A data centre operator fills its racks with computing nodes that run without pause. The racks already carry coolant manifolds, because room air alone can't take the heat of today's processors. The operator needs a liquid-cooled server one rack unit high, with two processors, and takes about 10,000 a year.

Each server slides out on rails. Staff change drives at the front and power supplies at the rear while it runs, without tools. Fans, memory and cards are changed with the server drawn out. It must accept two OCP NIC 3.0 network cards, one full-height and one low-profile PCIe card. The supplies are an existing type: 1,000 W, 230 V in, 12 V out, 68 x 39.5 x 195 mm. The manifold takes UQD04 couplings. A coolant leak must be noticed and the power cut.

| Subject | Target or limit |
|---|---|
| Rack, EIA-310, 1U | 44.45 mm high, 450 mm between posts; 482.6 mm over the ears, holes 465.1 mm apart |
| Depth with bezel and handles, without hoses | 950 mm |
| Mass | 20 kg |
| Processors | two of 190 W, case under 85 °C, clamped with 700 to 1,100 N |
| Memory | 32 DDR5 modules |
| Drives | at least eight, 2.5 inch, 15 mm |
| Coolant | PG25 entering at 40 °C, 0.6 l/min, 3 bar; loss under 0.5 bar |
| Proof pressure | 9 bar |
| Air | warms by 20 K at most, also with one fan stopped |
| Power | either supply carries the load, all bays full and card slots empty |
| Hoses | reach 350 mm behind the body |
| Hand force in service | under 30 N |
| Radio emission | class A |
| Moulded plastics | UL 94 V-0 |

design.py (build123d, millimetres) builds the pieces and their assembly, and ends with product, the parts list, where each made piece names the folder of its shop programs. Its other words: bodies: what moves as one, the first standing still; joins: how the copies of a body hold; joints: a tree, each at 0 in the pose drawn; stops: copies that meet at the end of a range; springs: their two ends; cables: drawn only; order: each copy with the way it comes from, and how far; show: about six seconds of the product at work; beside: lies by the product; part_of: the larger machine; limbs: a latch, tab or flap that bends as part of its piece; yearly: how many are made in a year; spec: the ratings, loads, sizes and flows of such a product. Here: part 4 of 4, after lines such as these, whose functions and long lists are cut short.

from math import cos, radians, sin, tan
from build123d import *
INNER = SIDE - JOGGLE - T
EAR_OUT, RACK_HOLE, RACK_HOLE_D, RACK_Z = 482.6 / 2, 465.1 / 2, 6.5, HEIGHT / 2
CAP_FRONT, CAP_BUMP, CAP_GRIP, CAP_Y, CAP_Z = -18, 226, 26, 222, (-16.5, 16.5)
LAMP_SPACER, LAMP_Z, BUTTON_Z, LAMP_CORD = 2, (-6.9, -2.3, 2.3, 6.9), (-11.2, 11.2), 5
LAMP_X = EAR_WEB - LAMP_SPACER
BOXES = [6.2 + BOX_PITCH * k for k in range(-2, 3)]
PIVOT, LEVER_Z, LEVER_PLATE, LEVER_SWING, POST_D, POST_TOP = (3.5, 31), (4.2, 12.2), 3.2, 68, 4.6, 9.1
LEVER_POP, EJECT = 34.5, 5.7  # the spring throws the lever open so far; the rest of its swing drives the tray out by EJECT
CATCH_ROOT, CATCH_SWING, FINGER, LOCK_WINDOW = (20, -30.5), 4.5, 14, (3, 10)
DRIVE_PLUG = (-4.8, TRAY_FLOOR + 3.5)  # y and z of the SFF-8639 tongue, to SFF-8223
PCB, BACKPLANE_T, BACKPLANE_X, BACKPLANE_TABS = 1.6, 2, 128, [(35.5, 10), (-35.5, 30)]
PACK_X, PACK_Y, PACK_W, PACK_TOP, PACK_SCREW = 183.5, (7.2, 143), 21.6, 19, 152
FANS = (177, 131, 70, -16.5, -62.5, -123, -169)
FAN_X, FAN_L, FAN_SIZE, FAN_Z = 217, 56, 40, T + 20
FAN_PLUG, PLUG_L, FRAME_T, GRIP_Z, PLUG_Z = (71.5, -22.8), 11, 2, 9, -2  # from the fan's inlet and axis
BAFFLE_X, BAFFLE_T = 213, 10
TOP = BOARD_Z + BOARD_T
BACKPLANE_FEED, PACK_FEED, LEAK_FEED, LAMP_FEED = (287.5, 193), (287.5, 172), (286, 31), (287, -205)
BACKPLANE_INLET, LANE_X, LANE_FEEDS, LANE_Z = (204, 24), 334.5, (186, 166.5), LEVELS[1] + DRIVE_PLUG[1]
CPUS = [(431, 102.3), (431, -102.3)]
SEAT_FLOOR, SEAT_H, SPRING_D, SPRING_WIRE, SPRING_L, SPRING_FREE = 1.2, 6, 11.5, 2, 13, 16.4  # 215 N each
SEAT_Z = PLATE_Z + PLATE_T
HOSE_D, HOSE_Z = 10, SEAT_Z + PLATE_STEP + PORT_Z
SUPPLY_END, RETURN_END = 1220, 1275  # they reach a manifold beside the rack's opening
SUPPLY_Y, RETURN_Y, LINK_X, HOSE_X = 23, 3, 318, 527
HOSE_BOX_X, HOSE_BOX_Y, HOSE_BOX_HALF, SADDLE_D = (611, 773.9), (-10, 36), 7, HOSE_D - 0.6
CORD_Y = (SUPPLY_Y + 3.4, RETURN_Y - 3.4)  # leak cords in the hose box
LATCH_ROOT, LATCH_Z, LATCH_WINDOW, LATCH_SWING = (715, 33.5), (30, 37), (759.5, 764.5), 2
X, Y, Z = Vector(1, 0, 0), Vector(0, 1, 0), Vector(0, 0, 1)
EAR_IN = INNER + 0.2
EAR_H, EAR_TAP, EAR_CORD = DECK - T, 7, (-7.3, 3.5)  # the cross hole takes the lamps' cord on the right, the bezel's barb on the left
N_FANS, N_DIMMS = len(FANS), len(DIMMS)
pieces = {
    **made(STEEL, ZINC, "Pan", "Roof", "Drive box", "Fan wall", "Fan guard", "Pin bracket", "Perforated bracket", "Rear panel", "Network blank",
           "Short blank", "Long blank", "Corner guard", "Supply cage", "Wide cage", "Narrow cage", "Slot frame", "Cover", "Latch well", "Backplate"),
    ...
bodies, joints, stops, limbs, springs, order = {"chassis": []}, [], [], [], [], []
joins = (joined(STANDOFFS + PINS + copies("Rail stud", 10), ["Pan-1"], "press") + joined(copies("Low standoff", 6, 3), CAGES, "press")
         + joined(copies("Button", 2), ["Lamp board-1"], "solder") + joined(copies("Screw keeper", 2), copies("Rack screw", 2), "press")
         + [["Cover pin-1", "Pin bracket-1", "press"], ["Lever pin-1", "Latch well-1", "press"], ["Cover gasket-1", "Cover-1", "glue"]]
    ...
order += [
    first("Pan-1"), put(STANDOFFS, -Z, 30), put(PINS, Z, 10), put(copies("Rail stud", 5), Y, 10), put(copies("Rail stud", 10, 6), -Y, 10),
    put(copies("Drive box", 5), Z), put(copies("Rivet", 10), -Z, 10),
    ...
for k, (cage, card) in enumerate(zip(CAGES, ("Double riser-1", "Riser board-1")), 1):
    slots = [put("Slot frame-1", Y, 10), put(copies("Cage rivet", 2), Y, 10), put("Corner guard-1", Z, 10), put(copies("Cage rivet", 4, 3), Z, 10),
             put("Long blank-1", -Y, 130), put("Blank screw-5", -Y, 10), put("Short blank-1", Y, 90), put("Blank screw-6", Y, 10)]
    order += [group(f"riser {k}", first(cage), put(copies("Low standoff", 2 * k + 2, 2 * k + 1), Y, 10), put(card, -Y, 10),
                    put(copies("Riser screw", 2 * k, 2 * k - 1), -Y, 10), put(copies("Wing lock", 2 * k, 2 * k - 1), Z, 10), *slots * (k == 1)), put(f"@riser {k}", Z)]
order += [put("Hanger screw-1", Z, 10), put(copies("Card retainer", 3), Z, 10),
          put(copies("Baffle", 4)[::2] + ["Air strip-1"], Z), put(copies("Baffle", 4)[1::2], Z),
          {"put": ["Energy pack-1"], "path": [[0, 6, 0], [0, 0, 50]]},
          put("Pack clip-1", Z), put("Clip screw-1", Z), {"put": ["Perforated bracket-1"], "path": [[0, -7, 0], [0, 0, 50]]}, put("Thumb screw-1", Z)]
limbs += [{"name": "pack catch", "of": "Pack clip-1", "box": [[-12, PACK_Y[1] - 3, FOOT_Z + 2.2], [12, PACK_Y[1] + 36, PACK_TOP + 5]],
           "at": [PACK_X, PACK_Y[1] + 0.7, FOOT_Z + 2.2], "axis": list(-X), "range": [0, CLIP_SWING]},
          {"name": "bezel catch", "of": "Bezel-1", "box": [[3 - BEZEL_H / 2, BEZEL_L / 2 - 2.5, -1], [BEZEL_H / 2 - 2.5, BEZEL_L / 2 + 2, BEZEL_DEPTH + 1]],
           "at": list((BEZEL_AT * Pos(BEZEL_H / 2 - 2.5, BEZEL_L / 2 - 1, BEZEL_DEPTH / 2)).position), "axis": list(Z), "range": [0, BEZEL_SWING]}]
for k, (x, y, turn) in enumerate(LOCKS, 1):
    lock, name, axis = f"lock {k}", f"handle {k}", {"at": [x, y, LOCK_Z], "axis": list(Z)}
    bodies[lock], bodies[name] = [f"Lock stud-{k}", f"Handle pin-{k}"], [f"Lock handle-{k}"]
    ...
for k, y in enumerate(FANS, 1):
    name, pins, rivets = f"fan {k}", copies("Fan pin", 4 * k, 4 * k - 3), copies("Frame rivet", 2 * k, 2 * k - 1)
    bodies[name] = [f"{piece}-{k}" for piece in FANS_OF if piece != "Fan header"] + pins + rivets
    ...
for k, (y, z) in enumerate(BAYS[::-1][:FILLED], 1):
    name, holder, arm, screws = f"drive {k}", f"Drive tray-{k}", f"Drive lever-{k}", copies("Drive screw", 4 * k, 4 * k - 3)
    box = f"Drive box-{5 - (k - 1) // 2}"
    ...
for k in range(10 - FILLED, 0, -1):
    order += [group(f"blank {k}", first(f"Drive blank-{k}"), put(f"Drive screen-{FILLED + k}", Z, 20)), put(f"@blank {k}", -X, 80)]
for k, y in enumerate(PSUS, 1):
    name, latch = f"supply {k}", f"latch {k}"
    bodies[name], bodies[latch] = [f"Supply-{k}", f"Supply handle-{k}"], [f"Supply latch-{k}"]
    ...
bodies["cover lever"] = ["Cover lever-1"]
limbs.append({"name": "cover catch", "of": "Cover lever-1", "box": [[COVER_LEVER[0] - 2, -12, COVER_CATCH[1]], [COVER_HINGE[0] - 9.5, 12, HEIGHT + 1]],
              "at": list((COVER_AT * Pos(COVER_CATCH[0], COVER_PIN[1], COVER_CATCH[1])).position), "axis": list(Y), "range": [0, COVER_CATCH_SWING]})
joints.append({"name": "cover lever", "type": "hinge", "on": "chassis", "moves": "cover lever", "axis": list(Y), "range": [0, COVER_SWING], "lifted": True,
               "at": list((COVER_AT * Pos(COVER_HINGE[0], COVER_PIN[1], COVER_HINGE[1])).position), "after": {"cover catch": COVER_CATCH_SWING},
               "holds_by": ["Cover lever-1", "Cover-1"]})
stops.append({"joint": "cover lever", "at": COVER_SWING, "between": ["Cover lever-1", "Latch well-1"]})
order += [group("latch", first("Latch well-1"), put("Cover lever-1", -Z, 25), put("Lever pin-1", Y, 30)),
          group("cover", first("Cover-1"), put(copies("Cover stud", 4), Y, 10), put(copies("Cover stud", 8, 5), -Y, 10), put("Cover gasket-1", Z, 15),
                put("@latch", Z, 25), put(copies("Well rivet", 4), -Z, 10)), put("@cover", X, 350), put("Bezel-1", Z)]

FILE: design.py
def cord(d, *points, body="chassis"):
    """A cable through points, heading at each from the one before to the one after."""
    ways = [(Vector(b) - Vector(a)).normalized() for a, b in zip(points[:1] + points, points[1:] + points[-1:])]
    return {"d": d, "finish": "black rubber", "through": [[body, list(p), list(way)] for p, way in zip(points, ways)]}


def arch(side, y, z):
    """The way of a cable along the wall, through the baffle."""
    return [(x, side * (INNER - 8) + y, z) for x in (268, BAFFLE_X + 2 * BAFFLE_T + 3, BAFFLE_X - 14)]


BEHIND = BACKPLANE_X + BACKPLANE_T + 4  # the tops of the backplane's rear connectors

land, seat_top = SEAT_Z + 0.65, SEAT_Z + SEAT_H + 0.8
half_way = [(51, 0, land), (47.5, -8, land), (45, -14, land + 2), (44.4, -19, seat_top), (44.3, -25, seat_top), (42.5, -28.5, seat_top), (37, -32, land + 2), (28, -32, land)]
inner_way = [(-60, 0, land)] + [(-u, v, z) for u, v, z in half_way] + half_way[::-1]  # under both ferrules, and along the brazed seam
outer_way = ([(-60, 3, land), (-51, 3, land)] + [(-u, -v, z) for u, v, z in half_way[1:]] + [(u, -v, z) for u, v, z in half_way[:0:-1]]
             + [(48.5, 3.5, land)])
under = HOSE_Z - HOSE_D / 2 - 0.7
hose_ways = [[(u, v, under) for u, v in run] + [(601, y - 1.2 * s, under + 0.1)] + [(u, y, HOSE_Z - 4.7) for u in (HOSE_BOX_X[0], 640, 768)]
             for s, y, run in zip((1, -1), CORD_Y, (
                 [(495, 102.3), (519, 94), (HOSE_X, 72), (HOSE_X, 46), (537, 24.5), (559, 18), (575, 20.4)],
                 [(500, -87), (515, -76.5), (524, -66.5), (HOSE_X, -50), (HOSE_X, -21), (536.5, -0.5), (558, 6.7), (575, 4.8)]))]  # under the supply and return hoses
cables = [
    cord(5.5, (*BACKPLANE_FEED, TOP + 10), (294, 200, 35), (280, 211, 36), (266, 206, 15), (255, 209, 5),  # six wires of AWG 18
         *arch(1, 1.75, 3.8)[1:], (173, 209, 5), (158, 207, 12), (BEHIND, *BACKPLANE_INLET)),
    cord(3.5, (LANE_X, LANE_FEEDS[0], TOP + 8), (325, 186, 31), (309, 187, 37), (284, 196, 29), (254, 205, 15),  # a lane cable to each box with drives
         *arch(1, -2.3, 7)[1:], (176, 198, 4), (148, 173, 20), (BEHIND, BOXES[-1] + DRIVE_PLUG[0], LANE_Z)),
    cord(3.5, (LANE_X, LANE_FEEDS[1], TOP + 8), (329, 177, 35), (316, 190, 38), (281, 206, 19), (258, 212, 10),
         *arch(1, 1.2, 8.3)[1:], (169, 197, 9), (166, 159, 25), (162, 102, 27), (BEHIND, BOXES[-2] + DRIVE_PLUG[0], LANE_Z)),
    cord(2.5, (*PACK_FEED, TOP + 10), (PACK_FEED[0] - 5, 180, 23), (279, 201, 21), *arch(1, -2.4, 3), (PACK_X + 11, 190, 7), (PACK_X + 15, 140, 10), (PACK_X + PACK_W / 2, 132, 10)),
    cord(1.5, (*LAMP_FEED, TOP + 5), (LAMP_FEED[0] - 6, LAMP_FEED[1] - 2, 13), *arch(-1, 0, 3), (120, -210, 6), (36, -214.4, RACK_Z), (20, -214.6, RACK_Z), (0, -214.6, RACK_Z),
         (EAR_CORD[0] + 1, -EAR_IN - 1, RACK_Z), (EAR_CORD[0] - 0.7, -CAP_Y + 2, RACK_Z), (EAR_CORD[0] - 0.7, -CAP_Y - 2.5, RACK_Z), (LAMP_X - PCB, -CAP_Y - LAMP_CORD, RACK_Z)),
    *[cord(1.2, (*LEAK_FEED, TOP + 5), (LEAK_FEED[0] + 8, LEAK_FEED[1] + 4 * s, 16 + e / 2),  # two leak cords run under the link hose to each plate
           *[(u, v, under) for u, v in ((LINK_X - 2 - e, LEAK_FEED[1] + 15 * s), (LINK_X - e, 60 * s),
                                        (LINK_X + 12 - 0.7 * e, (90 + 0.7 * e) * s), (LINK_X + 42, y + e * s))],
           *[(x + u, y + v * s, z) for u, v, z in way], *rest)
      for s, (x, y), hose_way in zip((1, -1), CPUS, hose_ways) for e, way, rest in ((0, inner_way, hose_way), (3, outer_way, []))],
    *[cord(1.2, (FAN_X + FAN_L - 5, y - FAN_SIZE / 2, z), (FAN_X + FAN_L - 1, y + FAN_PLUG[1] - 3, z), (FAN_X + FAN_L + 4, y + FAN_PLUG[1] - 3.5, z),
           (FAN_X + FAN_PLUG[0] - PLUG_L / 2, y + FAN_PLUG[1] - 2.4, z), body=f"fan {k}") for k, y in enumerate(FANS, 1) for z in (FAN_Z - 3, FAN_Z - 1)],
]

spec = {
    "volts": 230, "watts": 850, "grams": 16000,
    "mates": [["Ear-1", "rack 19 1U"], ["Drive-1", "drive 2.5"], ["Drive tray-1", "drive 2.5 bay"], ["Memory module-1", "DIMM"], ["Fan-1", "fan 40"],
              ["Supply-1", "C14"], ["Coupling plug-1", "UQD04 plug"], ["Coupling socket-1", "UQD04 socket"], ["Long blank-1", "PCIe bracket"], ["Rear panel-1", "OCP NIC bay"]],
    "swap": {"pull": list(-X), "grip": "Drive lever-1", "release": "catch 1", "tools": False},
    "air": {"in": list(-X), "watts": 450, "rise": 15},
    "loop": {"of": "PG25", "lpm": 0.6, "bar": 3, "inlet": 40},
    "flows": [{"of": "PG25", "bar": 3, "bore": 4, "in": [SUPPLY_END + 10, SUPPLY_Y, HOSE_Z], "out": [RETURN_END + 38, RETURN_Y, HOSE_Z]}],
}

product = {
    "name": "1U dual-socket rack server, liquid cooled", "yearly": 10000, "part_of": "19 inch rack",
    "pieces": pieces, "bodies": bodies, "joins": joins, "joints": joints, "stops": stops, "limbs": limbs, "springs": springs, "order": order,
    "beside": ["Cover-1"],
    "cables": cables, "spec": spec,
    "show": [{"light": True, "seconds": 0.5},
             {"move": {f"rotor {n}": 720 * (-1) ** n for n in range(1, 2 * N_FANS + 1)}, "seconds": 1.2, "steady": True},
             {"move": {"catch 1": CATCH_SWING, "latch 2": LATCH_SWING}, "seconds": 0.4},
             {"move": {"lever 1": LEVER_POP, "handle 1": 90}, "seconds": 0.4},
             {"move": {"lever 1": LEVER_SWING, "drive 1": EJECT + 0.1}, "seconds": 0.5},
             {"move": {"drive 1": 100, "supply 2": 150, "fan 4": 45}, "seconds": 1.3},
             {"move": {"drive 1": EJECT + 0.1, "supply 2": 0, "fan 4": 0}, "seconds": 1.1},
             {"move": {"lever 1": 0, "drive 1": 0, "handle 1": 0}, "seconds": 0.6},
             {"move": {"catch 1": 0, "latch 2": 0}, "seconds": 0.3}],
}
